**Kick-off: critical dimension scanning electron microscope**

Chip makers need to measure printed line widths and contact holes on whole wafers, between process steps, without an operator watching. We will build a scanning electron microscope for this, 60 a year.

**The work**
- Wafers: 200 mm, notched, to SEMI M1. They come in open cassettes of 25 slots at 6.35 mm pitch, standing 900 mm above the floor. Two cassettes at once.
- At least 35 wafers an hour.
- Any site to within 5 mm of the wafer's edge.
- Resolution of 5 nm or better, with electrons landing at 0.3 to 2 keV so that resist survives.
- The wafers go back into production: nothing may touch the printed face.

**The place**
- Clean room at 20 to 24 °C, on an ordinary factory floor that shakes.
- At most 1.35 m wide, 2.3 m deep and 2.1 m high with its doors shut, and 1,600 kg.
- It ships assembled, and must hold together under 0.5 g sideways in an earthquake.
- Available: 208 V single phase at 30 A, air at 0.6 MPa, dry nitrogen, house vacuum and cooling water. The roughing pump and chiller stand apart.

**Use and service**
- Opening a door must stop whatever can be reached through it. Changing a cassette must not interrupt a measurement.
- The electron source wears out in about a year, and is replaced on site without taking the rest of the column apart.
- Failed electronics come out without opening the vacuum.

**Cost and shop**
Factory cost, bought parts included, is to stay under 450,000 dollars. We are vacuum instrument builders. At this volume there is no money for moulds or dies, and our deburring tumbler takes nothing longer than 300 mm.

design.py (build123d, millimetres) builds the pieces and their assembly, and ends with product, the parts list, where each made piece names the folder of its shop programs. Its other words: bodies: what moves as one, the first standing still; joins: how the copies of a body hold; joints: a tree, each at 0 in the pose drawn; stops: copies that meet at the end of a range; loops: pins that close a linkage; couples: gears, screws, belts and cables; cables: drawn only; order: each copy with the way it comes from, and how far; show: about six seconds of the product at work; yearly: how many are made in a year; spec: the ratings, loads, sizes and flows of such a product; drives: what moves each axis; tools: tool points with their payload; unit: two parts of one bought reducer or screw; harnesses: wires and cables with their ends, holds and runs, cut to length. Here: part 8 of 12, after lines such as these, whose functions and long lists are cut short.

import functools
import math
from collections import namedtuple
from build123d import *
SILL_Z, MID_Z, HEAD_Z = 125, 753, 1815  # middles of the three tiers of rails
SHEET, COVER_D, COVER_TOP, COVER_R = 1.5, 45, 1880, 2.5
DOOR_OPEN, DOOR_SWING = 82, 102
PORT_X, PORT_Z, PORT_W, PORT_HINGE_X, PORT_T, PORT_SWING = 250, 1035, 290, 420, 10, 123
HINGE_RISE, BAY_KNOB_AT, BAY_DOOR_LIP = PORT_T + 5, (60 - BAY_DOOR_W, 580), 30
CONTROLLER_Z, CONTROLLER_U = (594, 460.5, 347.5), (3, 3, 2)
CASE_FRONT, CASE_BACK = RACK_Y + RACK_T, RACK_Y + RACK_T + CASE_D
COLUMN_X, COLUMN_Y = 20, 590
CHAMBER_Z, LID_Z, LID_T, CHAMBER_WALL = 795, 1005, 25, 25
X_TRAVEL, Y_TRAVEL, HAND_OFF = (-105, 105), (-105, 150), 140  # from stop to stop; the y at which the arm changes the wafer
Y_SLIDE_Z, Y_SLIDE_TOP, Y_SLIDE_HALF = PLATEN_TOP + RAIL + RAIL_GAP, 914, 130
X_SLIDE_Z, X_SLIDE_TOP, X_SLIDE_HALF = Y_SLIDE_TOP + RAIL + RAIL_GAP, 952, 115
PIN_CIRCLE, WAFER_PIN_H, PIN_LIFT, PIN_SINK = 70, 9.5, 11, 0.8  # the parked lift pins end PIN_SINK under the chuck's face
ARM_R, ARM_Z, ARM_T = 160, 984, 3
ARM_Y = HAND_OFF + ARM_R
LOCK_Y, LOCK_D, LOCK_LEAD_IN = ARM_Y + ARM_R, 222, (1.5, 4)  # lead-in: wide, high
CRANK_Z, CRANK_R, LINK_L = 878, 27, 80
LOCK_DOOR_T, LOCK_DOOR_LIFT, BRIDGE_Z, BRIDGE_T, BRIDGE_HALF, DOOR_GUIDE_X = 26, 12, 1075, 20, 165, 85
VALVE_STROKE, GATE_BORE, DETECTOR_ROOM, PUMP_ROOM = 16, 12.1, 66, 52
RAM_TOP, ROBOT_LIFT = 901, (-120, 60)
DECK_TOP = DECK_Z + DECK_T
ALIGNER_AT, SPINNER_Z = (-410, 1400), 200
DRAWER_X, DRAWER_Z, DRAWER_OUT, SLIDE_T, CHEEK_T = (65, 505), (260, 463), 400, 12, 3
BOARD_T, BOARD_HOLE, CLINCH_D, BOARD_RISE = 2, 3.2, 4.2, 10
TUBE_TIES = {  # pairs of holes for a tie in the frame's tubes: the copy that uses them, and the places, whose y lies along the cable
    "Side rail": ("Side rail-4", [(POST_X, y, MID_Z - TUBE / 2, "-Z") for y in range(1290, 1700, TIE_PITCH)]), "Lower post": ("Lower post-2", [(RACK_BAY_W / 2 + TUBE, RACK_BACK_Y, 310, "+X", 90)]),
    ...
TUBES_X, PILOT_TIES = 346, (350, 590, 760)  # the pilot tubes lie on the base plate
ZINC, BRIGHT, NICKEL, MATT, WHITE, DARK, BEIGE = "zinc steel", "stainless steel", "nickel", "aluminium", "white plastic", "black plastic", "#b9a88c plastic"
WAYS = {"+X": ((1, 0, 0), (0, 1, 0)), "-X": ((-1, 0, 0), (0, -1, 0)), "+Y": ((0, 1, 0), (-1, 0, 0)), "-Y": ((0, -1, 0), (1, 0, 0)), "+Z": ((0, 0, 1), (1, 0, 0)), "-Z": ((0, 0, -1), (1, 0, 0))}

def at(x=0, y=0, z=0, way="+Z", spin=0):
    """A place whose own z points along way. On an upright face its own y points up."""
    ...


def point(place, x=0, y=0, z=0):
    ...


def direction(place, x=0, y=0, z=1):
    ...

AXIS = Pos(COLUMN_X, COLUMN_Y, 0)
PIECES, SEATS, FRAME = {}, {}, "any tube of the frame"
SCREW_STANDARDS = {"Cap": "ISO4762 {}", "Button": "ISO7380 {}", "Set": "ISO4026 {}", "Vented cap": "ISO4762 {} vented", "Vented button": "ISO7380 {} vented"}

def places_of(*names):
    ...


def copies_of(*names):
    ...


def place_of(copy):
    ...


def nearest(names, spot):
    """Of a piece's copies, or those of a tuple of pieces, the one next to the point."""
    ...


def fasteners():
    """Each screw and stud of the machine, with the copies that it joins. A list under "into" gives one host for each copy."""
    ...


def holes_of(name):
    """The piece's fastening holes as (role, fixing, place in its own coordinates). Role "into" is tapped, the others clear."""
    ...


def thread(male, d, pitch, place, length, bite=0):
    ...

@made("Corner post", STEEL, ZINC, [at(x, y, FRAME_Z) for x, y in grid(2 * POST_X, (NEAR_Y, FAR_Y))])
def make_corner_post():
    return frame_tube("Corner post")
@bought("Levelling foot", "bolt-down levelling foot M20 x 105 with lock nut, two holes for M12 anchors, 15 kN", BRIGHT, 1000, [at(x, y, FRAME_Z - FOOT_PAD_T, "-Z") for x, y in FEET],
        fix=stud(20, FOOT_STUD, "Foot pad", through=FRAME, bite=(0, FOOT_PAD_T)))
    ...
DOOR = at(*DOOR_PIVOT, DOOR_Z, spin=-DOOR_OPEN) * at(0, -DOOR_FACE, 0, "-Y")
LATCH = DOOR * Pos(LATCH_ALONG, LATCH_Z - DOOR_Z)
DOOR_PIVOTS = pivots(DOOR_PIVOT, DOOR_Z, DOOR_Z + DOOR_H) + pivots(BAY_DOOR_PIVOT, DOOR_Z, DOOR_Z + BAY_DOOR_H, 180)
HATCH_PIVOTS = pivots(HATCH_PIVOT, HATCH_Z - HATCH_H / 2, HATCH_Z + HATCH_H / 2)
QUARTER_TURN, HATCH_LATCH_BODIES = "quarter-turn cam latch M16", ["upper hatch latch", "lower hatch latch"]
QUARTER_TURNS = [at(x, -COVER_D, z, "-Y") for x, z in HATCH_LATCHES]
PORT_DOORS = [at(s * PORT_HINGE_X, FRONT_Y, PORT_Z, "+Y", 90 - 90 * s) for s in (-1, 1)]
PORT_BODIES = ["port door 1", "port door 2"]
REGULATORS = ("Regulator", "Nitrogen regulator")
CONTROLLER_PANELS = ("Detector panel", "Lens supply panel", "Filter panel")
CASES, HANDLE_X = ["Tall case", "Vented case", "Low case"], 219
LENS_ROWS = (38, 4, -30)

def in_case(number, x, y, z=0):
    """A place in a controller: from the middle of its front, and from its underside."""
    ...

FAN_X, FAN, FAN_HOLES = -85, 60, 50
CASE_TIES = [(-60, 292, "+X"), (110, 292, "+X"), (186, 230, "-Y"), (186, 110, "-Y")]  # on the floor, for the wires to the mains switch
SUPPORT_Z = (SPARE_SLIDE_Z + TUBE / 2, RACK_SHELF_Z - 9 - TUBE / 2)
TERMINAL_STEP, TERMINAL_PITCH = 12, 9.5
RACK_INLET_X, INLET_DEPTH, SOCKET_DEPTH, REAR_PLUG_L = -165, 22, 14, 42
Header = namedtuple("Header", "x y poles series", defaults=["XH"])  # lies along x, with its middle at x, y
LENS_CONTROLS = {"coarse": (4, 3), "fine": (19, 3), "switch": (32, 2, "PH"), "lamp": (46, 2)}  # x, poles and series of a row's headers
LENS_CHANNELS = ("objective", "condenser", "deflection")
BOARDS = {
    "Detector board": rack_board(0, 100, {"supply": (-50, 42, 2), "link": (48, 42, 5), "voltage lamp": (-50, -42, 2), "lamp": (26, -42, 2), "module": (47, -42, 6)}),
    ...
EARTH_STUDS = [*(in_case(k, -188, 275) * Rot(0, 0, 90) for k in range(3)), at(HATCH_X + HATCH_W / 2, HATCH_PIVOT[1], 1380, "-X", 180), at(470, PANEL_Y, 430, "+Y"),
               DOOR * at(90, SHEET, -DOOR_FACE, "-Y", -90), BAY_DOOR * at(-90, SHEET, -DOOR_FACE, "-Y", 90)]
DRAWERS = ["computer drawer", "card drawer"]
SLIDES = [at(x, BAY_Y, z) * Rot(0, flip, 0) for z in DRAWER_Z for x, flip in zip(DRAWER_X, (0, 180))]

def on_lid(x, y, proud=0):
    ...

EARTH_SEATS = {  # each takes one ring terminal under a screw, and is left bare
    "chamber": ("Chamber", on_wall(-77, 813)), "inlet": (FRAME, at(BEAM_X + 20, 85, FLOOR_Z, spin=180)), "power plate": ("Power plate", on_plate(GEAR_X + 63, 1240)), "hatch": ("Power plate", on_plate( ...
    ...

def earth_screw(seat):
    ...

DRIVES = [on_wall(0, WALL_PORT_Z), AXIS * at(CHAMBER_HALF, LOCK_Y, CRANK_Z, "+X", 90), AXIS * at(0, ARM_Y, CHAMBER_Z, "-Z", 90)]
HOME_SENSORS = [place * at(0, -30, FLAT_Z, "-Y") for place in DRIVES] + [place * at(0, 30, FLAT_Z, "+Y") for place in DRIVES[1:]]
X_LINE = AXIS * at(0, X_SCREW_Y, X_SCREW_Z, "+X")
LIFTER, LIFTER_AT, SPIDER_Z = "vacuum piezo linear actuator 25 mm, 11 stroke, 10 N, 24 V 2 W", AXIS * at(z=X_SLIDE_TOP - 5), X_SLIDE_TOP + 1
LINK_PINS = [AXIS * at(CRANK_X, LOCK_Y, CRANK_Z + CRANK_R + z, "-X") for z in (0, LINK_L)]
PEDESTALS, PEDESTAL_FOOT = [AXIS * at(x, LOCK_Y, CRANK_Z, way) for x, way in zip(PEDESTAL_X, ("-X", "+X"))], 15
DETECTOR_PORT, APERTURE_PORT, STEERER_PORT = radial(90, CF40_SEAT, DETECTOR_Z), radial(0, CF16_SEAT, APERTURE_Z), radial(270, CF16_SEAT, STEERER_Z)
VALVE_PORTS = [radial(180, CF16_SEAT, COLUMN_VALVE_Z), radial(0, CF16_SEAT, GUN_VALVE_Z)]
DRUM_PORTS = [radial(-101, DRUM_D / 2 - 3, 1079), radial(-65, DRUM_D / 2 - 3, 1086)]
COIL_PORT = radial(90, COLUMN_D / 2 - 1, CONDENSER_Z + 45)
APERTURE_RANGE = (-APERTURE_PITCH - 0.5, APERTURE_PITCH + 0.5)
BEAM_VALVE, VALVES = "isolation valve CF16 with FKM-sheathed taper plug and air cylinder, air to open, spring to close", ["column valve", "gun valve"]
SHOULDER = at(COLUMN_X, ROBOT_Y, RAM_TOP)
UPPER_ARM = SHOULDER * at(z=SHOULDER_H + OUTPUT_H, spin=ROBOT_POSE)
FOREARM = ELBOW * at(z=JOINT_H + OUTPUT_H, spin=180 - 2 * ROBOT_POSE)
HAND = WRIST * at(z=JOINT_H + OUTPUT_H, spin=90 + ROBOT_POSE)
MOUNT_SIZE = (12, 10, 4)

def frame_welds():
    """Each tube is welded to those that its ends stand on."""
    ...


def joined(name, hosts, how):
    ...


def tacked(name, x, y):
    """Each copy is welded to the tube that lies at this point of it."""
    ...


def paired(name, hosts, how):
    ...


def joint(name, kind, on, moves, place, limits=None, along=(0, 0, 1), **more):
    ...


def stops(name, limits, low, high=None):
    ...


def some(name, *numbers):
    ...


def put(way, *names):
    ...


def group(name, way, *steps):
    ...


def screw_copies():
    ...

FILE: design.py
def entry(name):
    """The piece's line in the parts list, with its planned threads."""
    piece = PIECES[name]
    threads = [thread(True, f.d, f.pitch, f.places[0], f.length) for f in piece.fixings if not f.screw]
    threads += piece.entry.get("threads") or [thread(False, f.d, f.pitch, place, f.length + f.pitch, f.bite) for role, f, place in holes_of(name) if role == "into" and ("bought" in piece.entry or not f.screw)]
    return {**piece.entry, **({"threads": threads} if threads else {})}


def screw_entry(fixing):
    kind, size = fixing.screw.split(" screw ")
    return {"bought": SCREW_STANDARDS[kind].format(size), "finish": BRIGHT}


def bodies():
    body_of = {copy: body for name, piece in PIECES.items() for copy, body in zip(copies_of(name), piece.bodies)}
    body_of |= {copy: body_of[f.holds or f.into] for copy, f in screw_copies().items()}
    return {body: [copy for copy in body_of if body_of[copy] == body] for body in dict.fromkeys(body_of.values())}


def screw_places(kind):
    return [f.place for f in fasteners() if f.fixing.screw == kind]


JOINS = [
    *frame_welds(), *paired("Leg cap", ["Isolator leg"], "weld"), *joined("Foot pad", FRAME, "weld"), *joined("Rack rail", FRAME, "weld"), *joined("Door keeper", FRAME, "weld"),
    *joined("Door lining", "Service door", "glue"), *joined("Door edge lining", "Service door", "glue"),
    *(join for name in ("Hatch lug", "Hatch keeper", "Panel lug") for join in joined(name, "Right pillar", "weld")),
    *joined("Lockout tab", "Breaker plate", "weld"), *joined("Hinge backing", "Front panel", "weld"),  # spot welds
    *joined("Panel switch", "Facilities panel", "snap"), *joined("Rack switch", CONTROLLER_PANELS, "snap"),
    *joined("Side stiffener", "Side panel", "weld"), *joined("Side lining", "Side panel", "glue"), *joined("Side gasket", "Side panel", "glue"),
    *paired("End spacer", ["Left pillar"] * 3 + ["Front panel"] * 4 + ["Supply cover"] * 4, "weld"),
    *(join for name, seat in SEATS.items() if seat.join for join in paired(name, seat.hosts, seat.join)), *paired("Port magnet", ["Port door"], "glue"), *joined("Pass transistor", "Lens board", "solder"),
    *(join for z in (SILL_Z, MID_Z, HEAD_Z) for join in tacked("Riser strip", 0, z - (SILL_Z + HEAD_Z) / 2)), *paired("Run strip", ["Side rail-2", "Side rail-6", "Floor beam-1", "Cross rail-4", "Lower post-1", "Lower post-1", "Upper post-1"], "weld"),
    ["Run strip-3", "Floor beam-2", "weld"], ["Handler strip-1", "Side rail-6", "weld"], *(["Signal tray-1", tube, "weld"] for tube in ("Lower post-2", "Loom rail-1")), ["Loom strip-1", "Loom rail-1", "weld"],
    *([strip, "Lower post-2", "weld"] for strip in some("Run strip", 5, 6)), *paired("Tie mount", ["Upper arm"] * 2 + ["Forearm"] + ["Base plate"] * len(PILOT_TIES), "glue"), *(["Inlet plate-1", tube, "weld"] for tube in ("Floor beam-2", "Side rail-2")),
    ["Safety relay-1", "DIN rail-1", "snap"], ["Branch breakers-1", "DIN rail-1", "snap"], ["Power terminals-1", "DIN rail-2", "snap"], ["Spare plug-1", "Rack floor vent-1", "rests"],
    *paired("Dowel", ["Chamber"] * 2 + ["Chamber lid"] * 2 + ["Chamber"] * 2, "press"), *(join for host in ("Turbo pump", "Foreline valve") for join in joined("Foreline clamp", host, "clamp")),
    *paired("Chuck insulator", ["Insulator foot"], "braze"), *paired("Chuck insulator", ["Insulator cap"], "braze"),
    ["Chuck backing-1", "Chuck frame-1", "glue"], *joined("Chuck electrode", "Chuck backing", "glue"), *joined("Chuck electrode", "Chuck plate", "glue"),
    *joined("Stage mirror", "Mirror plate", "glue"), *(["Wafer-1", pin, "rests"] for pin in copies_of("Wafer pin")), ["Wafer-2", "Spinner-1", "rests"],
    *paired("Crank bearing outer", ["Crank pedestal"], "press"), *joined("Crank bearing inner", "Crank shaft", "press"), *joined("Lid rib", "Chamber lid", "weld"), *joined("Screen mesh", "Detector screen", "weld"),
    *paired("Ball bush", ["Guide post"], "press"), *joined("Guide bush", "Bridge", "press"),
    *joined("Drip tray end", "Drip tray", "weld"), *joined("Leak sensor", "Drip tray", "glue"),
    *([copy, nearest(FRAME, point(place_of(copy), z=z)), "weld"] for copy in copies_of("Case support") for z in SUPPORT_Z),
    *joined("Coil can", "Objective bobbin", "weld"), *joined("Coil header", "Objective bobbin", "weld"), *paired("Valve seat", ["Detector housing", "Anode housing"], "braze"),
    ["Objective coil-1", "Objective bobbin-1", "glue"], ["Objective bobbin-1", "Inner pole-1", "glue"], *joined("Lead bush", "Inner pole", "glue"),
    *joined("Wien core", "Wien yoke", "press"), *paired("Wien coil", ["Wien core"], "glue"),
    ["Condenser coil-1", "Condenser bobbin-1", "glue"], ["Condenser bobbin-1", "Condenser yoke-1", "glue"], ["Condenser pole-1", "Condenser yoke-1", "press"],
    ["Liner tube-1", "Liner flange-1", "braze"], ["Liner flange-1", "Anode housing-1", "braze"], *joined("Gun pin", "Gun insulator", "braze"),
    ["Pole centring ring-1", "Inner pole-1", "press"], ["Pole centring ring-1", "Outer pole-1", "press"],
    ["Gap insulator-1", "Outer pole-1", "glue"], ["Control electrode-1", "Gap insulator-1", "braze"], ["Beam liner-1", "Inner pole-1", "glue"],
    *(join for name in ("Deflector plate", "Wien electrode", "Wien pole") for join in joined(name, "Beam liner", "braze")),
    ["Gun collar-1", "Gun flange-1", "braze"], *(["Gun insulator-1", copy, "braze"] for copy in copies_of("Gun collar", "Emitter socket", "Extractor ring")),
    *paired("Heater contact", some("Gun pin", 1, 2), "clamp"), *joined("Heater contact", "Emitter", "clamp"),
    *paired("Cassette", ["Cassette stand"], "rests"),
]

DOOR_RANGE, ELEVATOR_RANGE = (DOOR_OPEN - DOOR_SWING, DOOR_OPEN), (-2 * CRANK_R, 0)
JOINTS = [
    joint("service door", "hinge", "frame", "service door", DOOR_PIVOTS[0], DOOR_RANGE, holds_by="hand"),
    joint("door latch", "hinge", "service door", "door latch", LATCH, holds_by=["Latch housing-1", "Latch lever-1"]),  # the lever also folds flat, which draws the door tight
    joint("hatch", "hinge", "frame", "hatch", HATCH_PIVOTS[0], (0, 90), holds_by="hand", after={body: 90 for body in HATCH_LATCH_BODIES}),
    *(joint(body, "hinge", "hatch", body, place, (0, 90), holds_by=[f"Cam latch housing-{k}", f"Cam latch insert-{k}"]) for k, (body, place) in enumerate(zip(HATCH_LATCH_BODIES, QUARTER_TURNS), 1)),
    joint("bay door", "hinge", "frame", "bay door", DOOR_PIVOTS[2], (0, DOOR_SWING), holds_by="hand"),  # the Door catch's magnet keeps it shut
    *(joint(body, "hinge", "frame", body, door * Pos(0, 0, HINGE_RISE), (0, PORT_SWING), (0, -1, 0), holds_by=[f"Hinge base-{2 * k + 1}", f"Hinge leaf-{2 * k + 1}"]) for k, (body, door) in enumerate(zip(PORT_BODIES, PORT_DOORS))),
    *(joint(body, "slide", "frame", body, slide, (0, DRAWER_OUT), (0, 1, 0), after={"bay door": 100}) for body, slide in zip(DRAWERS, SLIDES[::2])),
    joint("stage y", "slide", "frame", "y slide", AXIS * at(z=Y_SLIDE_Z), Y_TRAVEL, (0, 1, 0)),
    joint("y screw", "hinge", "frame", "y screw", DRIVES[0]),
    joint("stage x", "slide", "y slide", "x slide", AXIS * at(z=X_SLIDE_Z), X_TRAVEL, (1, 0, 0)),
    joint("x screw", "hinge", "y slide", "x screw", X_LINE, along=(0, 0, -1)),
    joint("lift pins", "slide", "x slide", "lift pins", LIFTER_AT, (0, PIN_LIFT), after={"stage y": HAND_OFF}),
    joint("elevator crank", "hinge", "frame", "elevator crank", PEDESTALS[1], (0, 180)),
    joint("link", "hinge", "elevator crank", "link", LINK_PINS[0]),
    joint("elevator", "slide", "frame", "elevator", AXIS * at(0, LOCK_Y, LID_Z), ELEVATOR_RANGE),
    joint("transfer arm", "hinge", "frame", "transfer arm", AXIS * at(0, ARM_Y, ARM_Z), (-90, 270), after={"elevator crank": 180}),
    joint("lock door", "slide", "frame", "lock door", on_lid(0, LOCK_Y), (0, LOCK_DOOR_LIFT)),
    *(joint(body, "slide", "frame", body, port, (-VALVE_STROKE, 0)) for body, port in zip(VALVES, VALVE_PORTS)),
    joint("aperture", "slide", "frame", "aperture", APERTURE_PORT, APERTURE_RANGE),
    joint("robot lift", "slide", "frame", "robot lift", SHOULDER, ROBOT_LIFT),
    joint("shoulder", "hinge", "robot lift", "upper arm", UPPER_ARM, (-170, 170)),
    joint("elbow", "hinge", "upper arm", "forearm", FOREARM, (-100, 150)),
    joint("wrist", "hinge", "forearm", "hand", HAND, (-200, 200)),
    joint("spinner", "hinge", "frame", "spinner", at(*ALIGNER_AT, DECK_TOP)),
]

STOPS = [
    *stops("stage y", Y_TRAVEL, ("Y slide-1", "Stop post-1"), ("Y slide-1", "Stop post-2")),
    *stops("stage x", X_TRAVEL, ("X slide-1", "Stop post-3"), ("X slide-1", "X motor plate-1")),
    *stops("lift pins", (0, PIN_LIFT), ("Pin lifter rod-1", "Pin lifter-1")),
    *stops("lock door", (0, LOCK_DOOR_LIFT), ("Lock door-1", "Chamber lid-1"), ("Door guide-1", "Bridge-1")),
    *stops("aperture", APERTURE_RANGE, ("Aperture holder-1", "Aperture drive-1")),
    *stops("robot lift", ROBOT_LIFT, ("Lift ram-1", "Lift column-1")),
    *(stop for k, body in enumerate(VALVES, 1) for stop in stops(body, (-VALVE_STROKE, 0), (f"Valve gate-{k}", f"Valve seat-{k}"), (f"Valve gate-{k}", f"Valve actuator-{k}"))),
    *(stop for k, body in zip((1, 3), DRAWERS) for stop in stops(body, (0, DRAWER_OUT), (f"Slide runner-{k}", f"Slide channel-{k}"))),
]


def drive_unit(k, way):
    inside = DRIVES[k - 1] * at(way="-Z")
    sensors = [put(f.place, f.holds) for f in fasteners() if f.holds in copies_of("Home sensor") and f.into == f"Motor flange-{k}"]
    return [group(f"drive {k}", way, put("+Z", f"Motor flange-{k}"), put(inside, f"Feedthrough seal-{k}", f"Flange seal-{k}"), put(inside, f"Rotary feedthrough-{k}"), *sensors),
            group(f"coupling {k}", way, put("+Z", f"Coupling-{k}"), put(HOME_SENSORS[k - 1], f"Flag screw-{k}"))]


def wound(name, way, *closing):
    return group(f"{name.lower()} coil", way, put("+Z", f"{name} bobbin"), {"put": copies_of(f"{name} coil"), "in_place": "wound"}, *closing)


def seated(host, *names):
    """The copies that sit in the walls of this piece."""
    return [copy for name in names for copy, owner in zip(copies_of(name), SEATS[name].hosts) if owner == host]


def earth_point(k):
    """The stud is pressed in; its nut goes on from the other side, over the ring terminal."""
    place = EARTH_STUDS[k - 1]
    return [put(place * at(way="-Z"), f"Earth stud-{k}"), put([direction(place, z=20), direction(place, z=120) if k != 4 else [0, 100, 0]], f"Lock nut-{k}")]


def controller(number, handles, *fitted):
    """Panel, handles and lamps, then the case with its sockets, what is fitted in it, and the lid."""
    panel, case = CONTROLLER_PANELS[number], CASES[number]
    here = [copy for copy in copies_of("Rack lamp", "Voltage lamp", "Trimmer", "Rack switch") if nearest(CONTROLLER_PANELS, point(place_of(copy))) == panel + "-1"]
    return group(panel.lower(), "-Y 500", put("-Y", panel), put("-Y", *handles, *here), put("+Y", case), put("-Z", *seated(case, "Standoff")), *earth_point(number + 1),
                 put("+Y", *seated(case, "Rack inlet", "Rear socket")), *fitted, put("+Z", f"Case lid-{number + 1}"))


def voltage_socket(k):
    return [put("+Y", f"Voltage socket-{k}"), put("-Y 20 +Z 150", f"Panel nut M16-{2 + k}")]


def side_cover(k):
    inward, outward = ("+X", "-X") if k <= 3 else ("-X", "+X")
    gasket = [join[0] for join in joined("Side gasket", "Side panel", "glue") if join[1] == f"Side panel-{k}"]
    return group(f"side {k}", outward, put(outward, f"Side panel-{k}"), put(inward, *some("Side stiffener", 2 * k - 1, 2 * k)), put(inward, f"Side lining-{k}", *gasket))


INTO_DOOR = DOOR * at(way="-Z")
OVER_LOCK = "+Y 150 +Z 150 +Y 1200"  # the detector's way out
STEPS = [
    group("frame", "+Z", put("+Z", "Corner post-1"), put("-Y", "Service sill", "Service mid rail", "Service head rail"), put("+X", "Corner post-3"), put("-Y", "Rack post", "Upper post-1", "Hatch post"),
          put("-Y", "Rack rail", "Door keeper"), put("+Y", "Side rail", "Floor beam", "Rack tie"), put("-Z", "Floor tie"), put("+Y", "Case support"), put("+Y 1500", *some("Lower post", 1, 2), *some("Cross rail", 1, 2, 3)),
          put("+Y 700", "Floor bearer", *some("Corner post", 2, 4)), put("+Y", "Front rail", "Cross rail-4"), put("-X", *some("Lower post", 3, 5), "Upper post-2"),
          put("+X", "Lower post-4", "Drawer post-3", "Upper post-3"), put("+Y 800", "Drawer post-1"), put("+Y", "Drawer post-2", "Lower post-6"),
          put("+Z 1800", "Isolator leg", "Run strip-3"), put("+Y 800", "Loom rail"), put("+Y 800", "Loom strip"), put("+Y 5 +Z 1700", "Run strip-5"), put("+Y 5 +Z 1700", "Run strip-6"), put("+Y 5 +Z 1000", "Run strip-7"), put("+Z 1400", "Signal tray"), put("+Z 1300", "Leg cap"), put("-Z", "Foot pad"),
          put("-X 5 +Z 1800", *some("Riser strip", 1, 2), *some("Run strip", 1, 2), "Handler strip"), put("+X 5 +Z 1800", *some("Riser strip", 3, 4)),
          put("+Y", "Run strip-4"), put("-Z", "Inlet plate"), group("drip tray", "-Z", put("+Z", "Drip tray"), put("+Z", "Drip tray end", "Leak sensor")),
          put("-Z", "Mains inlet", "Levelling foot", earth_screw("service door"), earth_screw("bay door")), put("+Z 60 +Y 100", "Inlet gland")),
    put("+Z 3 -Y 500", "Rack floor vent"), put("+Z 3 +X 800", "Bay floor vent", "Drawer floor"),
    put("+X 30 -Y 500", "Spare slide-1"), put("-X 30 -Y 500", "Spare slide-2"), put("+Z 1200", "Rack shelf"), put("+Z 1300", "Air isolator"),
    put("+Y 10 -X 100 +Y 300 +Z 1100", "Power plate"), put("-Y", "Contactor", "Control supply", "DIN rail", *REGULATORS, "Wiring duct", earth_screw("power plate"), earth_screw("hatch"), "Entry grommet", "Grommet-1"),
    put("-Y", "Branch breakers", "Safety relay", "Power terminals", "Door sensor-1", "Hatch sensor"), put("+Z 1800", earth_screw("inlet")),
    put("-X 20 -Y 300", earth_screw("feed"), earth_screw("facilities panel")), put("+Y 20 +Z 1500", earth_screw("mid rail"), "Panel terminals"),
    group("chamber", "+Z 1200", put("+Z", "Chamber"), put("+Z", *some("Dowel", 1, 2, 5, 6), "Tube fitting-3", "Loom clamp-1"),
          group("valve shelf", "-Z", put("+Z", "Valve shelf"), put("+Z", "Manifold seal"), put("+Z", "Air manifold", "Pilot valve"), put("-Y", "Pressure switch-1"), put("-X", *some("Tube fitting", 1, 2))),
          group("stage", "+Z", put("+Z", "Platen"), put("+Z", "Y rail", "Screw support-1", "Support race-1", "Stop post-2", *some("Limit sensor", 1, 2)),
                group("y slide", "-Y", put("+Z", "Y slide"), put("-Z", "Y runner", "Loom clamp-2"), put("+Z", "X rail", "Floating support", "Loom clamp-3", "Limit sensor-4"),
                      group("x slide", "-X", put("+Z", "X slide"), put("-Z", "X runner", "Loom clamp-4"), put("+Z", "Pin lifter", "Pin lifter rod"), put("+Z", "Pin spider", "Mirror plate"), put("+Z", "Lift pin", "Stage mirror"),
                            *(group(f"standoff {k}", "+Z", *(put("+Z", f"{name}-{k}") for name in ("Insulator foot", "Chuck insulator", "Insulator cap"))) for k in (1, 2, 3)),
                            group("chuck", "+Z", put("+Z", "Chuck frame"), put("+Z", "Chuck backing"), put("+Z", "Chuck electrode"), put("+Z", "Chuck plate"), put("-Z", "Wafer contact"))),
                      put("-X 500", "X screw", "X nut"), put("-X", "Screw support-2", "Support race-2"), put("+Z", "Stop post-3", "Limit sensor-3"), put("+X", "X coupling"),
                      group("x motor", "+X", put("+X", "X motor plate"), put("+X", "X motor", "X motor shaft"))),
                put("+Z", "Stop post-1")),
          put("-Y 600", "Y screw", "Y nut"), *drive_unit(1, "-Y"),
          group("crank", "-X 80 +Z 300", put("+Z", "Crank shaft"),
                *(group(f"pedestal {k}", way, put("+Z", f"Crank pedestal-{k}"), put(back, f"Crank bearing outer-{k}", f"Crank bearing inner-{k}")) for k, way, back in ((1, "-X", "+X"), (2, "+X", "-X"))), put("-X", "Crank")),
          *drive_unit(2, "+X"), put("+X", "Gear motor-1", "Gear motor shaft-1"),
          *drive_unit(3, "-Z"), put("-Z", "Gear motor-2", "Gear motor shaft-2"), put("+Z", "Arm shaft"), put("-Z", "Base plate"), put("+Z", *some("Tie mount", 4, 5, 6)), put("+Z", "Transfer arm"), put("+Z", "Arm pad"),
          put("-Z", "Port seal-1"), put("-Z", "Seal valve"), put("+Y", "Seal reservoir"), put("+Y", "Pressure switch-2"),
          put("+Z", "Guide post"), put("+Z", "Ball bush"),
          group("elevator", "+Z", put("+Z", "Elevator"), put("+Z", "Rim seal", "Wafer pin"), put("-Z", "Guide rod", "Elevator lug"), put("-X", "Link"), put("-X 30", "Link pin-2"), put("-Z", "Tube fitting-4")),
          put("-X 200 +Z 300", "Link pin-1"), put("+Z", "Wafer-1"),
          put("-Y", "Port ring", "Rating plate", earth_screw("chamber")), put("-Y 6 +Z 300", "Blank flange", "Feedthrough flange"), put("-Y", "Stage feedthrough"), put("-Z", "Pump ring"), put("-Z", "Turbo pump"),
          put("-Y", "Foreline ring"), put("-Y", "Foreline valve"), *(put([direction(place, 0, 30, 0), [0, 0, -300]], copy) for place, copy in zip(places_of("Foreline clamp"), copies_of("Foreline clamp"))), put("+Z", "Lid seal", "Levelling valve"),
          group("lid", "+Z", put("+Z", "Chamber lid"), put("+Z", "Lid rib"), put("+Z", "Lifting block", "Signal feedthrough-2", "Fibre feedthrough", *some("Dowel", 3, 4)),
                put("-Z", "Interferometer mount", "Height projector", "Height receiver"), put("-Z", "Interferometer")),
          put("+Z", "Flange seal-4", "Gasket CF40-4", "Port seal-2", "Bridge post", "Lock shield"), put("+Z", "Vent valve", "Vacuum gauge", "Relief valve"),
          group("lock door", "+Z", put("+Z", "Lock door"), put("-Z", "Lock seal"), put("+Z", *some("Port seal", 3, 4)), put("+Z", "Door guide", "Lock valve", "Lock gauge")),
          group("bridge", "+Z", put("+Z", "Bridge"), put("+Z", "Guide bush")), put("+Z", "Lock cylinder", "Lock piston"), put("+X", "Dump valve")),
    *(put(f"-Z 160 {side} 75 {along} 130 {side} 400", f"Base restraint-{k}") for k, side, along in ((1, "-X", "+Y"), (2, "+X", "+Y"), (3, "-X", "-Y"), (4, "+X", "-Y"))),
    group("column", "+Z 1000", put("+Z", "Column base"), put("-Z", "Base seal"),
          group("wien magnet", "-Z", put("+Z", "Wien yoke"), put("+X", "Wien core-1"), put("-X", "Wien core-2"), put("-X 20 +Z 60", "Wien coil-1"), put("+X 20 +Z 60", "Wien coil-2")),
          group("objective", "-Z", put("+Z", "Inner pole"), put("+Z", "Lead bush"), wound("Objective", "-Z", put("+Z", "Coil header", "Coil can")), put("-Z", "Pole centring ring"), put("-Z", "Outer pole"), group("control electrode", "-Z", put("+Z", "Gap insulator"), put("-Z", "Control electrode")),
                group("deflectors", "+Z", put("+Z", "Beam liner"), put("+Z", "Deflector plate", "Wien electrode", "Wien pole"))),
          put(DRUM_PORTS[0], "Bias feedthrough"), put(DRUM_PORTS[1], "Signal feedthrough-1"), put("+Z", "Metal seal-1"),
          group("detector housing", "+Z", put("+Z", "Detector housing"), put("-X", "Valve seat-1")), put("+Z", "Liner seal"),
          group("condenser", "+Z", put("+Z", "Condenser yoke"), put("+Z", "Condenser pole"), wound("Condenser", "+Z")), put("+Z", "Condenser cap"),
          group("anode housing", "+Z", put("+Z", "Anode housing"), put("+X", "Valve seat-2"), put("-Z", "Liner flange"), put("-Z", "Liner tube")), put("+Z", "Anode", "Metal seal-2"), put("+Z", "Gun chamber"), put("+Z", "Gasket CF63"),
          group("gun", "+Z", group("gun feedthrough", "+Z", put("+Z", "Gun flange"), put("-Z", "Gun collar"), put("-Z", "Gun insulator"), put("-Z", "Emitter socket", "Extractor ring"), put("+Z", "Gun pin")),
                put("-Z", "Heater contact"), put("-Z", "Emitter"), put("-Z", "Extractor")), put("+Z 600", "Gun plug", "Gun shield"), put("+Z", "Gun plug ring"), put(COIL_PORT, "Coil socket"), put("-Y", "Gasket CF16-4"), put("-Y", "Beam steerer")),
    put(OVER_LOCK, "Gasket CF40-1"), put("+Y 1400", "Gasket CF40-3"), put("-X 700", "Gasket CF40-2", "Gasket CF16-2"), put("+X 700", *some("Gasket CF16", 1, 3)),
    put("-X 700", "Valve actuator-1", "Valve gate-1"), put("+X 700", "Valve actuator-2", "Valve gate-2"), put("+X 700", "Aperture drive", "Aperture holder"),
    group("detector", OVER_LOCK, put("+Y", "Detector screen"), put("-Z", "Screen mesh"), put("+Y", "Detector")), put("+Y 1400", "Ion pump-2"), put("-X 700", "Ion pump-1"),
    put("-Y 700", "Valve knob"), put("+Z 800", "Flange seal-5"), put("+Z 800", "Microscope"), put("-Y 600", "Camera"), put("-Y", "Y motor", "Y motor shaft"), put("-Y", "Y encoder"),
    group("preamplifier", "+Z 40 -Y 400", put("-Y", "Preamplifier case"), put("-Y", "Preamplifier board", "Bias module"), put("+Y", "Preamplifier bracket"), put("+Z", *some("Signal plug", 1, 2, 3), *some("Coaxial plug", 1, 2)),
          put("-Z", "Signal plug-4", *some("Coaxial plug", 3, 4)), put("-Y", "Preamplifier lid")),
    group("column electronics", "-Y", put("-Y", "Upper box"), put("-Z", "Grommet-3"), put("-Z", "Lower box"), put("+Y", *seated("Upper box", "Standoff"), *seated("Lower box", "Standoff", "Rear socket")),
          put("-Y", "Scan board", "Deflection board"), put("-X", "Left box ear", "Power plug"), put("+X", "Right box ear"),
          put("+Z", "Terminal block", "Signal plug-5", *some("Coaxial plug", 5, 6)), put("-Z", "Signal plug-6", "Column plug"), put("-Y", "Upper box cover", "Lower box cover"), put("+Z", "Hanger"), put("+Z", "Hanger block")),
    controller(2, ["Low handle"], *voltage_socket(2), put("+Z", "Filter supply", "Coil supply", "Filter board")),
    controller(1, some("Tall handle", 3, 4), put("-Y 5 +Z 150", "Rack fan"), put("+Z", "Lens power unit"), group("lens board", "+Z", put("+Z", "Lens board"), put("+Z", "Pass transistor"), put("-X", "Heat sink"))),
    controller(0, some("Tall handle", 1, 2), *voltage_socket(1), put("+Z", "Detector supply", "Rack supply", "Detector board")), put("+Z 5 -Y 300", "Spare plug"),
    *(step for k, unit in ((1, "Computer"), (2, "Card cage")) for step in (
        group(f"slide {2 * k - 1}", "+X 50 +Y 700", put("+Z", f"Slide channel-{2 * k - 1}", f"Slide runner-{2 * k - 1}"), put("+X", f"Inner cheek-{k}")),
        group(f"slide {2 * k}", "+X", put("+Z", f"Slide channel-{2 * k}", f"Slide runner-{2 * k}"), put("-X", f"Outer cheek-{k}")),
        put("+Y", unit))),
    group("supplies", "+Z 5 -X 600", put("+Z", "Supply tray"), put("+Z", "Gun supply", "Shelf post"), put("+X", "Supply plug", "Signal plug-7"), put("+Z", "Supply shelf"), put("+Z", "Pump controller", "Ion pump supply"), put("+Y 10 +Z 300", "Controller bracket"), put("-Z", "Tray spacer")),
    group("handler", "+Z 330 +X 1200", put("+Z", "Deck"), put("-Z", "Lift column", "Lift ram")),
    put("+Z 1000", "Shoulder drive", "Shoulder output"), group("upper arm", "+Z 1000", put("+Z", "Upper arm"), put("-Z", *some("Tie mount", 1, 2))), put("+Z 1000", "Joint drive-1", "Joint output-1"), group("forearm", "+Z 1000", put("+Z", "Forearm"), put("-Z", "Tie mount-3")),
    put("+Z 1000", "Joint drive-2", "Joint output-2"), put("+Z 1000", "Wrist plate"), put("+Z 20 +Y 700", "Blade"),
    put("+Z 5 +X 50 +Z 1100", "Prealigner", "Spinner"), put("+Z 5 +X 60 +Z 300", "Wafer-2"), put("+Z 1100", "Cassette stand"), put("+Z 1000", "Cassette locator"), put("+Z 20 +Y 300", "Cassette"), put("-Y 5 +X 1200", "Partition"), put("-Y 100 +Z 300", "Grommet-2"),
    group("right pillar", "-Y", put("-Y", "Right pillar"), put("+Y 10 -X 60 +Y 100", "Hatch lug", *some("Panel lug", 3, 4)), put("+Y", "Hatch keeper", *some("Panel lug", 1, 2)),
          put("-Y", "Foreline bulkhead"), put("+Y", "Union nut"),
          group("hatch", "-Y", put("-Y", "Hatch"), *earth_point(4)), put("+Z 20 -X 40 +Y 100", "Hatch pivot-1"), put("-Z 20 -X 40 +Y 100", "Hatch pivot-2"),
          *(put("-Y", f"Cam latch housing-{k}", f"Cam latch insert-{k}") for k in (1, 2)), put("+Y", *some("Panel nut M16", 1, 2)), put("+Y", "Cam latch tongue"),
          group("facilities panel", "+Y", put("-Y", "Facilities panel"), *earth_point(5),
                group("breaker", "-Y", put("-Y", "Breaker plate"), put("-Y", "Lockout tab"), put("+Y", "Main breaker")),
                put("-Y", "Power lamp", "Ready lamp", "On button", "Off button", "Panel switch", "Interlock plug", "Blanking plug", "Pump socket", "Gas bulkhead", "Water bulkhead", "Test socket"),
                put("+Y", *some("Panel nut M22", *range(1, 10)), "Panel nut M12", "Panel nut M8"))),
    put("-Y", *some("Pivot bracket", 1, 2)), put("+Y", *some("Pivot bracket", 3, 4), "Door catch", "Door sensor-2"),
    group("left pillar", "-Y", put("-Y", "Left pillar"), put("+Y", *some("End spacer", 1, 2, 3))),
    group("service door", DOOR * at(way="+X"), put("+Z", "Service door"), *earth_point(6)),
    *(put([[0, 0, z], direction(DOOR, 100, 0, 0), direction(DOOR, z=-60), direction(DOOR, 700, 0, 0)], f"Door pivot-{k}") for k, z in ((1, 12), (2, -12))),
    put(DOOR, "Latch housing", "Latch lever"), put(INTO_DOOR, "Latch saddle"), put(INTO_DOOR, "Door lining", "Door edge lining"), put(INTO_DOOR, "Latch pawl"),
    group("bay door", "+Y", put("+Y", "Bay door"), *earth_point(7), put("+Y", "Door knob-3"), put("-Y", "Lock nut-8")), put("+Z 500 +X 25 -Y 300 -X 525", "Door pivot-3"), put("-Z 200 +X 25 -Y 300 -X 525", "Door pivot-4"),
    group("supply cover", "+Y", put("+Y", "Supply cover"), put("-Y", *some("End spacer", *range(8, 12)))),
    group("front panel", "+Y", put("+Y", "Front panel"), put("-Y", *some("End spacer", *range(4, 8)), "Hinge backing"), put("-Y", "Display"), put("+Y", "Emergency stop"), put("-Y", "Panel nut M22-10", "Port switch"),
          *(group(body, "+Y", put("+Y", f"Port door-{k}"), put("-Y", f"Port magnet-{k}")) for k, body in enumerate(PORT_BODIES, 1)), *(put("+Y", f"Hinge base-{k}", f"Hinge leaf-{k}") for k in range(1, 5))),
    put("+Y", *some("Door knob", 1, 2)),
    group("column roof", "+Z", put("+Z", "Column roof"), put("+Z", "Roof vent"), put("-Z", "Cable duct")),
    group("handler roof", "+Z", put("+Z", "Handler roof"), put("-Z", "Fan filter unit")),
    *(side_cover(k) for k in range(1, 7)),
]


# ---------------------------------------------------------------- wiring: ends, holds and runs

Mark = namedtuple("Mark", "name kind words spot way off")  # an end or a hold: where the free length starts, the way it leaves, and the side on which a held bundle lies
Line = namedtuple("Line", "way sizes bend wires cables")  # conductors that share a way: their diameters, and the inner radius that they need
Points = namedtuple("Points", "slack words")  # stands in a way, for the stretch up to the next end or hold
STAND_OUT = {"JST GH": 3.5, "JST PH": 2.4, "JST XH": 2.8, "JST VH": 5.5, "Micro-Fit": 8, "Mini-Fit": 11, "pluggable": 10, "D-sub": 34, "M8": 30, "M12 power": 46, "M12": 40, "M23": 64, "push-pull": 34, "BNC": 28, "C13": 44, "RJ45": 22,
             "HDMI": 30, "USB": 24, "LC": 34, "ring": 11, "spade": 12, "ferrule": 5, "solder": 1, "weld": 1}  # from a socket's mouth to the back of its plug
KEYED = ("JST", "Mini-Fit", "D-sub", "M8", "M12", "push-pull", "BNC")
HEADER_H = {"PH": 6, "XH": 7, "VH": 9}
WIRE_D = {"AWG32 PTFE": 0.64, "AWG30 PTFE": 0.7, "AWG28 PTFE": 0.78, "AWG26 PTFE": 0.87, "AWG24 PTFE": 1.1, "AWG26": 0.97, "AWG24": 1.4, "AWG22": 1.55, "AWG20": 1.8, "0.5 mm2": 2.1, "0.75 mm2": 2.3, "1.5 mm2": 3, "2.5 mm2": 3.6, "6 mm2": 4.9}
SIGNAL_COLOURS = ("white", "brown", "yellow", "grey", "pink", "blue", "violet", "orange")  # green is kept for earth
NET_COLOURS = {"PE": "green-yellow", "L1": "brown", "L2": "blue", "GND": "black", "0V": "black", "VIN": "red"}


def end(copy, z, x=0, y=0):
    return point(place_of(copy), x, y, z)


def unit(way):
    return Vector(*WAYS[way][0]) if isinstance(way, str) else Vector(*way).normalized()


def figures(vector, digits=2):
    return [round(v, digits) + 0.0 for v in vector]


def wire_end(copy, by, place, **more):
    """A plug or terminal on a copy. It leaves along the place's z, and its pins stand along the place's x."""
    out = Vector(*direction(place))
    reach = 0 if "drawn" in more else next((far for kind, far in STAND_OUT.items() if by.startswith(kind)), 0)
    keyed = {"keyed": "labels on plug and socket"} if by.startswith(KEYED) else {}
    words = {"on": copy, "by": by, **keyed, "at": point(place), "out": direction(place), "row": direction(place, *((0, 1, 0) if by.startswith("ring") else (1, 0, 0))), **more}
    return Mark(more.get("drawn", copy), "ends", words, place.position + out * reach, out, Vector())


def tip(copy, by, z, x=0, y=0, way="+Z", spin=0, **more):
    """An end, in the copy's own coordinates."""
    return wire_end(copy, by, place_of(copy) * at(x, y, z, way, spin), **more)


def drawn(copy, by, z, x=0, y=0, **more):
    """Where a cable leaves a plug that is a piece."""
    return tip(copy, by, z, x, y, drawn=copy, **more)


def lugs(copy, depth, pitch, x=0, y=0, by="solder", spin=0, **more):
    """The pins at the back of a lamp, switch or socket."""
    return tip(copy, by, -depth, x, y, "-Z", spin, pitch=pitch, **more)


def header(name, label):
    place, (x, y, _, series) = BOARDS[name].place, Header(*BOARDS[name].headers[label])
    ref = f"J{list(HEADER_NETS[name]).index(label) + 1}"
    return Mark(ref, "ends", {"board": name + "-1", "ref": ref, "keyed": f"marker sleeve {ref}, and cut to reach its header"}, Vector(*point(place, x, y, BOARD_T + HEADER_H[series] + STAND_OUT["JST " + series])), Vector(*direction(place)), Vector())


def hold(name, words, spot, along, off=None):
    return Mark(name, "holds", words, Vector(*spot), unit(along), unit(off) if off else Vector())


def tie(copy, spot, along, off, **more):
    return hold("tie", {"tie": copy, **more}, spot, along, off)


def stuck(copy, spot, along, off, by="tape", **more):
    """A self-adhesive clip; in the vacuum, polyimide tape or a dot of epoxy."""
    return hold(by, {"by": by, "on": copy, **more}, spot, along, off)


def fork(spot, along):
    """A loose breakout."""
    return hold("fork", {}, spot, along)


def slack(mm, **words):
    return Points(mm, words)


def backward(way):
    """The same way from its other end."""
    return [mark._replace(way=-mark.way) if isinstance(mark, Mark) and mark.kind == "holds" else mark for mark in way[::-1]]


def colour(net, k):
    return NET_COLOURS.get(net.partition(" ")[0], "red" if net.startswith("+") else SIGNAL_COLOURS[k % len(SIGNAL_COLOURS)])


def conductors(nets, amps, way, pins):
    """Net, pin at each end, colour and current. An end that names its pins has them by net; otherwise they count from 1, or as listed."""
    for k, net in enumerate(nets):
        ends = [net if "pins" in mark.words else str(listed[k] if listed else k + 1) for mark, listed in zip((way[0], way[-1]), pins)]
        if net:
            yield net, *ends, colour(net, k), 0 if net == "PE" else amps[k] if isinstance(amps, tuple) else amps


def wires(nets, size, amps, *way, pins=(None, None), shade=None):
    rows = [(net, a, b, f"{size} {shade or hue}", current) for net, a, b, hue, current in conductors(nets, amps, way, pins)]
    d = next(d for name, d in WIRE_D.items() if size.startswith(name))
    return Line(way, [d] * len(rows), 3 * d, rows, [])


def cable(kind, d, nets, amps, *way, pins=(None, None)):
    """A jacketed cable, or without nets a ready-made one. A screen lies on the shell of each plug."""
    load = {"cores": [list(row) for row in conductors(nets, amps, way, pins)]} if nets else {"amps": amps} if amps else {}
    bend = 30 if "fibre" in kind else d * (5 if any(word in kind for word in ("screened", "coax", "HDMI", "USB")) else 3)
    return Line(way, [d], bend, [], [{"kind": kind, "d": d, **load}])


def ribbon(kind, nets, amps, *way, pins=(None, None)):
    return Line(way, [1], 20, [], [{"kind": kind, "cores": [list(row) for row in conductors(nets, amps, way, pins)]}])


def hose(kind, d, *way):
    return cable(kind, d, None, 0, *way)


def across_bundle(sizes):
    return sizes[0] if len(sizes) == 1 else 1.2 * math.hypot(*sizes)


def deflection(before, here, after):
    return math.radians((here - before).get_angle(after - here))

def rounded_way(start, out, spots, stop, back, r):
    """Points of a way that leaves start along out, turns at each spot with the radius r (or the spot's own), and reaches stop against back. Gives them, and their length."""
    corners, radii = [Vector(*spot[:3]) for spot in spots], [spot[3] if len(spot) > 3 else r for spot in spots]
    leads = [start + out * 0.01, stop + back * 0.01]
    for _ in range(8):  # an arc at each end, as far as it has to turn
        for k, (root, way, aim) in enumerate(((start, out, (corners + leads[1:])[0]), (stop, back, (leads[:1] + corners)[-1]))):
            leads[k] = root + way * max(min(r * math.tan(min(deflection(root, leads[k], aim), 2.2) / 2), 0.45 * (aim - root).length), 0.01)
    corners, radii = [start, leads[0], *corners, leads[1], stop], [0, r, *radii, r, 0]
    turns = [0, *(deflection(*three) for three in zip(corners, corners[1:], corners[2:])), 0]
    reach = [radius * math.tan(angle / 2) for radius, angle in zip(radii, turns)]
    room = [min(1, (b - a).length / max(p + q, 1e-6)) for a, b, p, q in zip(corners, corners[1:], reach, reach[1:])]
    path = [start]
    for k in range(1, len(corners)):
        here, to = corners[k], (corners[k] - corners[k - 1]).normalized()
        far = reach[k] * min(room[k - 1:k + 1])
        entry, last = here - to * far, path[-1]
        count = math.ceil((entry - last).length / (1.5 * r))
        path += [last + (entry - last) * (n / count) for n in range(1, count + 1)]
        if turns[k] > 0.02:
            on, radius, count = (corners[k + 1] - here).normalized(), far / math.tan(turns[k] / 2), math.ceil(turns[k] / 0.5)
            inward = (on - to * on.dot(to)).normalized()
            path += [entry + to * radius * math.sin(angle) + inward * radius * (1 - math.cos(angle)) for angle in (turns[k] * n / count for n in range(1, count + 1))]
    kept = [start]
    for spot in path:
        if min((spot - kept[-1]).length, (spot - stop).length) > r / 5:
            kept.append(spot)
    return kept[1:], sum((b - a).length for a, b in zip(path, path[1:]))


def harness(name, after, *lines, **style):
    """Lines run the way that their holds point, and are bundled where they pass the same two marks. Each stretch is cut to the length of its way, and its slack."""
    marks, names, stretches, held = {}, {}, {}, {}
    for line in lines:
        last, out, spots, extra = None, None, [], slack(0)
        for mark in line.way:
            if isinstance(mark, Points):
                extra = mark
            elif not isinstance(mark, Mark):
                spots.append(mark)
            else:
                key = (mark.name, *figures(mark.spot))
                if key not in names:
                    count = sum(other.name == mark.name for other in marks.values()) + 1
                    names[key] = mark.name if count == 1 and mark.kind == "ends" else f"{mark.name} {count}"
                    marks[names[key]] = mark
                held.setdefault(names[key], []).extend(line.sizes)
                if last:
                    pair = (names[key], last) if (names[key], last) in stretches else (last, names[key])
                    stretches.setdefault(pair, (out, spots, mark.way * (1 if mark.kind == "ends" else -1), extra, []))[-1].append(line)
                last, out, spots, extra = names[key], mark.way, [], slack(0)
    spot_of = {label: mark.spot + mark.off * across_bundle(held[label]) / 2 for label, mark in marks.items()}
    made_up = {"name": name, "after": after, "ends": {}, "holds": {}, "runs": [], "wires": [], "cables": []}
    for label, mark in marks.items():
        made_up[mark.kind][label] = mark.words if mark.kind == "ends" else {**mark.words, "at": figures(spot_of[label]), "along": figures(mark.way, 4)}
    for (a, b), (out, spots, back, extra, members) in stretches.items():
        sizes = [d for line in members for d in line.sizes]
        r = 1.15 * max(2 * across_bundle(sizes), *(line.bend for line in members)) + across_bundle(sizes) / 2
        if not (style | extra.words).get("dressed"):
            r = 1.3 * r if spots else max(r, (spot_of[b] - spot_of[a]).length / 1.5)
        path, length = rounded_way(spot_of[a], out, spots, spot_of[b], back, extra.words.get("r", r))
        words = {word: value for word, value in (style | extra.words).items() if value and word != "r" and (word != "cover" or len(sizes) > 1)}
        if len(sizes) > 3 and length > 150 and not words:
            words = {"cover": "ties"}
        made_up["runs"].append({"via": [a, round(length * (1.004 if spots else 1.001) + extra.slack + 0.1, 1), *map(figures, path), b], **words})
    for line in lines:
        a, b = (names[(mark.name, *figures(mark.spot))] for mark in (line.way[0], line.way[-1]))
        made_up["wires"] += [[net, f"{a}.{p}", f"{b}.{q}", size, amps] for net, p, q, size, amps in line.wires]
        made_up["cables"] += [{**words, "from": a, "to": b} for words in line.cables]
    return {word: value for word, value in made_up.items() if value}


def singly(name, after, lines, **style):
    """Leads that are made and fitted one by one."""
    return [harness(f"{name}, {label}", after, line, **style) for label, line in lines.items()]


def beside(x, y, z, *bend):
    """A point measured from the beam's axis."""
    return (COLUMN_X + x, COLUMN_Y + y, z, *bend)


def polar(angle, r, z, *bend, aside=0):
    return (*point(AXIS * Rot(0, 0, angle), r, aside, z), *bend)


def earth_ring(seat):
    """The ring terminal on an Earth stud, given by its number, or on one of the earth seats."""
    copy, size, place = (earth_screw(seat), "M5", EARTH_SEATS[seat][1]) if seat in EARTH_SEATS else (f"Earth stud-{seat}", "M4", EARTH_STUDS[seat - 1] * Pos(0, 0, SHEET))
    mark = wire_end(copy, "ring " + size, place * at(way="-Y"))
    return mark._replace(name=f"earth {seat}", spot=mark.spot + Vector(*direction(place, z=3)))


def on_tube(name, k, along):
    copy, places = TUBE_TIES[name]
    return tie(copy, places[k][:3], along, places[k][3])


def on_mount(k):
    copy = f"Tie mount-{k}"
    return tie(copy, end(copy, MOUNT_SIZE[2]), direction(place_of(copy), 1, 0, 0), direction(place_of(copy)))


# ---------------------------------------------------------------- wiring of the controllers, the column electronics and the preamplifier

LINK, SUPPLY = ("LINK_A", "LINK_B", "GND", "+24V", "SAFE"), ("VIN", "GND")
MAINS = ("L1", "L2", "PE")
PLATE_NETS = tuple(f"{octopole}_{k + 1}_PLATE" for k in range(8) for octopole in ("UPPER", "LOWER"))
SCAN_NETS = ("X", "NOT_X", "Y", "NOT_Y", "GND", "MIDDLE", "A", "NOT_A", "B", "NOT_B")
OBJECTIVE_NETS, CONDENSER_NETS, DEFLECTION_NETS = ("OBJECTIVE_ON", "OBJECTIVE"), ("CONDENSER_ON", "CONDENSER"), ("+72V", "0V 72")
WIEN_COIL_NETS, WIEN_FIELD_NETS, CAMERA_NETS = ("+5V", "COIL"), ("WIEN_PLUS", "WIEN_MINUS", "0V WIEN"), ("+24V COLUMN", "0V")


def module_nets(*outputs):
    return ("MODULE", "GND", *(f"{output}_{use}" for use in ("SET", "MON") for output in outputs))


def channel_nets(channel):
    net = channel.upper()
    return {f"{channel} switch": ("+24V", f"{net}_ON"), f"{channel} lamp": (f"{net}_ON", "GND"), **{f"{channel} {trimmer}": ("TRIM", "GND", f"{net}_{trimmer.upper()}") for trimmer in ("coarse", "fine")}}


HEADER_NETS = {  # each board's headers, from J1 on
    "Detector board": {"supply": SUPPLY, "link": LINK, "module": module_nets("SCREEN", "TUBE"), "voltage lamp": ("MODULE", "GND"), "lamp": ("+24V", "GND")},
    "Lens board": {"supply": SUPPLY, "link": LINK, "fan": ("+24V", "GND"), **{label: nets for channel in LENS_CHANNELS for label, nets in channel_nets(channel).items()},
                   "objective": OBJECTIVE_NETS, "condenser": CONDENSER_NETS, "remote": ("DEFLECTION_ON", "GND", "DEFLECTION")},
    "Filter board": {"supply": SUPPLY, "link": LINK, "coils": WIEN_COIL_NETS, "module": module_nets("PLUS", "MINUS"), "voltage lamp": ("MODULE", "GND"), "lamp": ("+24V", "GND")},
    "Scan board": {"supply": SUPPLY, "control": ("LINE_A", "LINE_B", "GND", "FRAME_A", "FRAME_B", "GND", "LINK_A", "LINK_B", "GND"), "deflection": SCAN_NETS, "lamp": ("+5V", "LAMP"), "video": ("VIDEO", "GND"), "level": ("LEVEL", "GND")},
    "Deflection board": {"supply": ("VIN", None, "GND"), "scan": SCAN_NETS, "plates": PLATE_NETS},
    "Preamplifier board": {"supply": SUPPLY, "link": LINK, "bias": module_nets("BIAS"), "detector": ("ANODE", "GND"), "video": ("VIDEO", "GND"), "monitor": ("MONITOR", "GND"), "level": ("LEVEL", "GND"), "image": ("IMAGE", "GND", "GND")},
}


def lead(name, label, size, amps, *way, **more):
    """From a board's header."""
    return wires(HEADER_NETS[name][label], size, amps, header(name, label), *way, **more)


def inside(number, x, y, up, *bend):
    """A point in a controller, from the middle of the case's front."""
    return (x, CASE_FRONT + y, CONTROLLER_Z[number] + up, *bend)


def over(name, label, z):
    """The point at this level over a header of a controller's board."""
    return (*figures(header(name, label).spot)[:2], z)


def rear_pins(k, row=0, pitch=4):
    """Solder contacts in one of the three rows of a Rear socket."""
    return lugs(f"Rear socket-{k}", SOCKET_DEPTH, pitch, y=5 * row)


def barrier(copy, length, poles, first, count):
    """Some poles of the strip at an enclosed supply's back, counted from -x."""
    return tip(copy, "ferrule", 9, TERMINAL_PITCH * (first + (count - poles) / 2), length / 2, "+Y", 180, pitch=TERMINAL_PITCH)


def case_tie(number, k):
    x, y, along = CASE_TIES[k]
    return tie(CASES[number] + "-1", point(in_case(number, x, y, SHEET)), along, "+Z")


def rack_mains(number, supply, supply_earth, switch=None):
    """From the fused inlet by way of the switch to the supply. The inlet's earth goes to the case's stud, and the supply's earth on from there."""
    name, stud = CONTROLLER_PANELS[number].replace("panel", "mains"), number + 1
    level = lambda x, y, up=SHEET + 3: point(in_case(number, x, y, up))
    inlet, earth = (lugs(f"Rack inlet-{number + 1}", INLET_DEPTH, 14, y=y, by="spade 4.8") for y in (5, -7))
    bonds = harness(name + " earth", supply.words["on"], wires(["PE"], "0.75 mm2", 0, earth, level(-148, 285, 22), level(-160, 275), earth_ring(stud)),
                    wires(["PE"], "0.75 mm2", 0, earth_ring(stud), level(-158, 275), level(-150, 255, 12), supply_earth), dressed=True)
    if not switch:
        return [bonds, harness(name, supply.words["on"], wires(MAINS[:2], "0.75 mm2", 0.6, inlet, supply), dressed=True)]
    line, load = (lugs(switch, 18, 7, y=y, by="spade 4.8") for y in (4.5, -4.5))
    trunk = [case_tie(number, k) for k in range(len(CASE_TIES))]
    (x0, y0, _), *_, (x1, y1, _) = CASE_TIES
    way = [level(x0 - 30, y0), *trunk[:2], level(x1, y0), *trunk[2:], level(x1, y1 - 25)]
    return [bonds, harness(name, supply.words["on"], wires(MAINS[:2], "0.75 mm2", 0.4, inlet, *way, line), wires(("L1 ON", "L2 ON"), "0.75 mm2", 0.4, supply, *way, load), dressed=True)]


def detector_wiring():
    name, here = "Detector board", functools.partial(inside, 0)
    strip, up = functools.partial(barrier, "Rack supply-1", 100, 5), lambda label, z: over(name, label, CONTROLLER_Z[0] + z)
    high = cable("3x0.25 silicone cable 12 kV", 5, DETECTOR_NETS, 0.001, lugs("Detector supply-1", 150, 2, 25, by="lead"), lugs("Voltage socket-1", SOCKET_DEPTH, 4))
    return [*rack_mains(0, strip(1, 2), strip(0, 1), "Rack switch-1"), harness("Detector, high voltage", name + "-1", high), *singly("Detector", name + "-1", {
        "supply": lead(name, "supply", "AWG22", 0.8, up("supply", -20), here(-110, 257, -20), here(-134, 250, -52), strip(3, 2), pins=(None, (2, 1))),
        "link": lead(name, "link", "AWG24", 0.1, up("link", 0), rear_pins(1, pitch=3)),
        "module": lead(name, "module", "AWG24", 0.45, up("module", -12), here(100, 185, -12), lugs("Detector supply-1", 150, 2, -18, by="lead")),
        "lamp": lead(name, "lamp", "AWG24", 0.02, up("lamp", 30), here(178, 70, 51), lugs("Rack lamp-1", 14, 4)),
        "voltage lamp": lead(name, "voltage lamp", "AWG24", 0.02, up("voltage lamp", 30), here(-62, 70, 54), lugs("Voltage lamp-1", 12, 3))}, dressed=True)]


def lens_wiring():
    name, here, after = "Lens board", functools.partial(inside, 1), "@lens board"
    strip, up = functools.partial(barrier, "Lens power unit-1", 160, 9), lambda label, z: over(name, label, CONTROLLER_Z[1] + z)
    controls = {}
    for row, channel in enumerate(LENS_CHANNELS):
        devices = (f"Trimmer-{3 - row}", 12, 2.5), (f"Trimmer-{6 - row}", 12, 2.5), (f"Rack switch-{2 + row}", 18, 7), (f"Rack lamp-{2 + row}", 14, 4)
        for control, device in zip(LENS_CONTROLS, devices):
            label, (x, _, z) = f"{channel} {control}", end(device[0], 0)
            controls[label] = lead(name, label, "AWG24", 0.75 if control == "switch" else 0.02, up(label, LENS_ROWS[row] / 2 - 6), (x, CASE_FRONT + 45, z), lugs(*device))
    return [*rack_mains(1, strip(1, 2), strip(0, 1)), *singly("Lens", after, {
        **controls,
        "supply": lead(name, "supply", "AWG22", 2.4, up("supply", -28), here(-50, 268, -28), here(-105, 268, -28), strip(7, 2), pins=(None, (2, 1))),
        "remote": lead(name, "remote", "AWG24", 0.01, up("remote", -18), here(-45, 277, -18), here(-115, 277, -18), here(-134, 255, -30), tip("Lens power unit-1", "JST XH 3", 27, 14, 80 - TERMINAL_STEP, "+Y")),
        "fan": lead(name, "fan", "AWG24", 0.1, up("fan", 20), here(-30, 316, 20), tip("Rack fan-1", "lead", -12.5, -FAN / 2, 20, "-X", 90, pitch=1.5)),
        "72 V": wires(DEFLECTION_NETS, "AWG20", 0.3, strip(4, 2), here(-143, 288, -52), here(0, 288, -52), here(0, 288, -5), rear_pins(4, -1, 5)),
        "objective": lead(name, "objective", "AWG20", 0.7, up("objective", 5), rear_pins(4, 1, 5)),
        "condenser": lead(name, "condenser", "AWG20", 0.7, up("condenser", -14), here(150, 275, -5), rear_pins(5, pitch=5)),
        "link": lead(name, "link", "AWG24", 0.1, up("link", 0), rear_pins(2, pitch=3))}, dressed=True)]


def filter_wiring():
    name, here = "Filter board", functools.partial(inside, 2)
    up, supply = lambda label, z: over(name, label, CONTROLLER_Z[2] + z), functools.partial(lugs, "Coil supply-1", 120, by="ferrule")
    module = functools.partial(lugs, "Filter supply-1", 100, by="lead")
    high = cable("3x0.25 silicone cable 12 kV", 5, WIEN_FIELD_NETS, 0.001, module(2, 78, -20), here(85, 135, -7), here(150, 200, -7), lugs("Voltage socket-2", SOCKET_DEPTH, 4))
    return [*rack_mains(2, supply(7.5, -16), supply(7.5, -36), "Rack switch-5"), harness("Filter, spare output", name + "-1", high), *singly("Filter", name + "-1", {
        "supply": lead(name, "supply", "AWG22", 0.9, up("supply", 10), here(-110, 220, 10), supply(7.5, 28)),
        "link": lead(name, "link", "AWG24", 0.1, up("link", 8), rear_pins(3, pitch=3)),
        "coils": lead(name, "coils", "AWG20", 0.15, up("coils", 12), here(0, 285, -5), rear_pins(6, -1, 5)),
        "module": lead(name, "module", "AWG24", 0.45, up("module", 13), module(2, 21)),
        "lamp": lead(name, "lamp", "AWG24", 0.02, up("lamp", 5), here(157, 110, -16), lugs("Rack lamp-5", 14, 4)),
        "voltage lamp": lead(name, "voltage lamp", "AWG24", 0.02, up("voltage lamp", 20), here(124, 125, 20), lugs("Voltage lamp-2", 12, 3)),
        "electrodes": wires(WIEN_FIELD_NETS, "AWG22 600 V", 0.001, module(3, -20, 10), here(-13, 270, 26), rear_pins(6, 1, 5))}, dressed=True)]
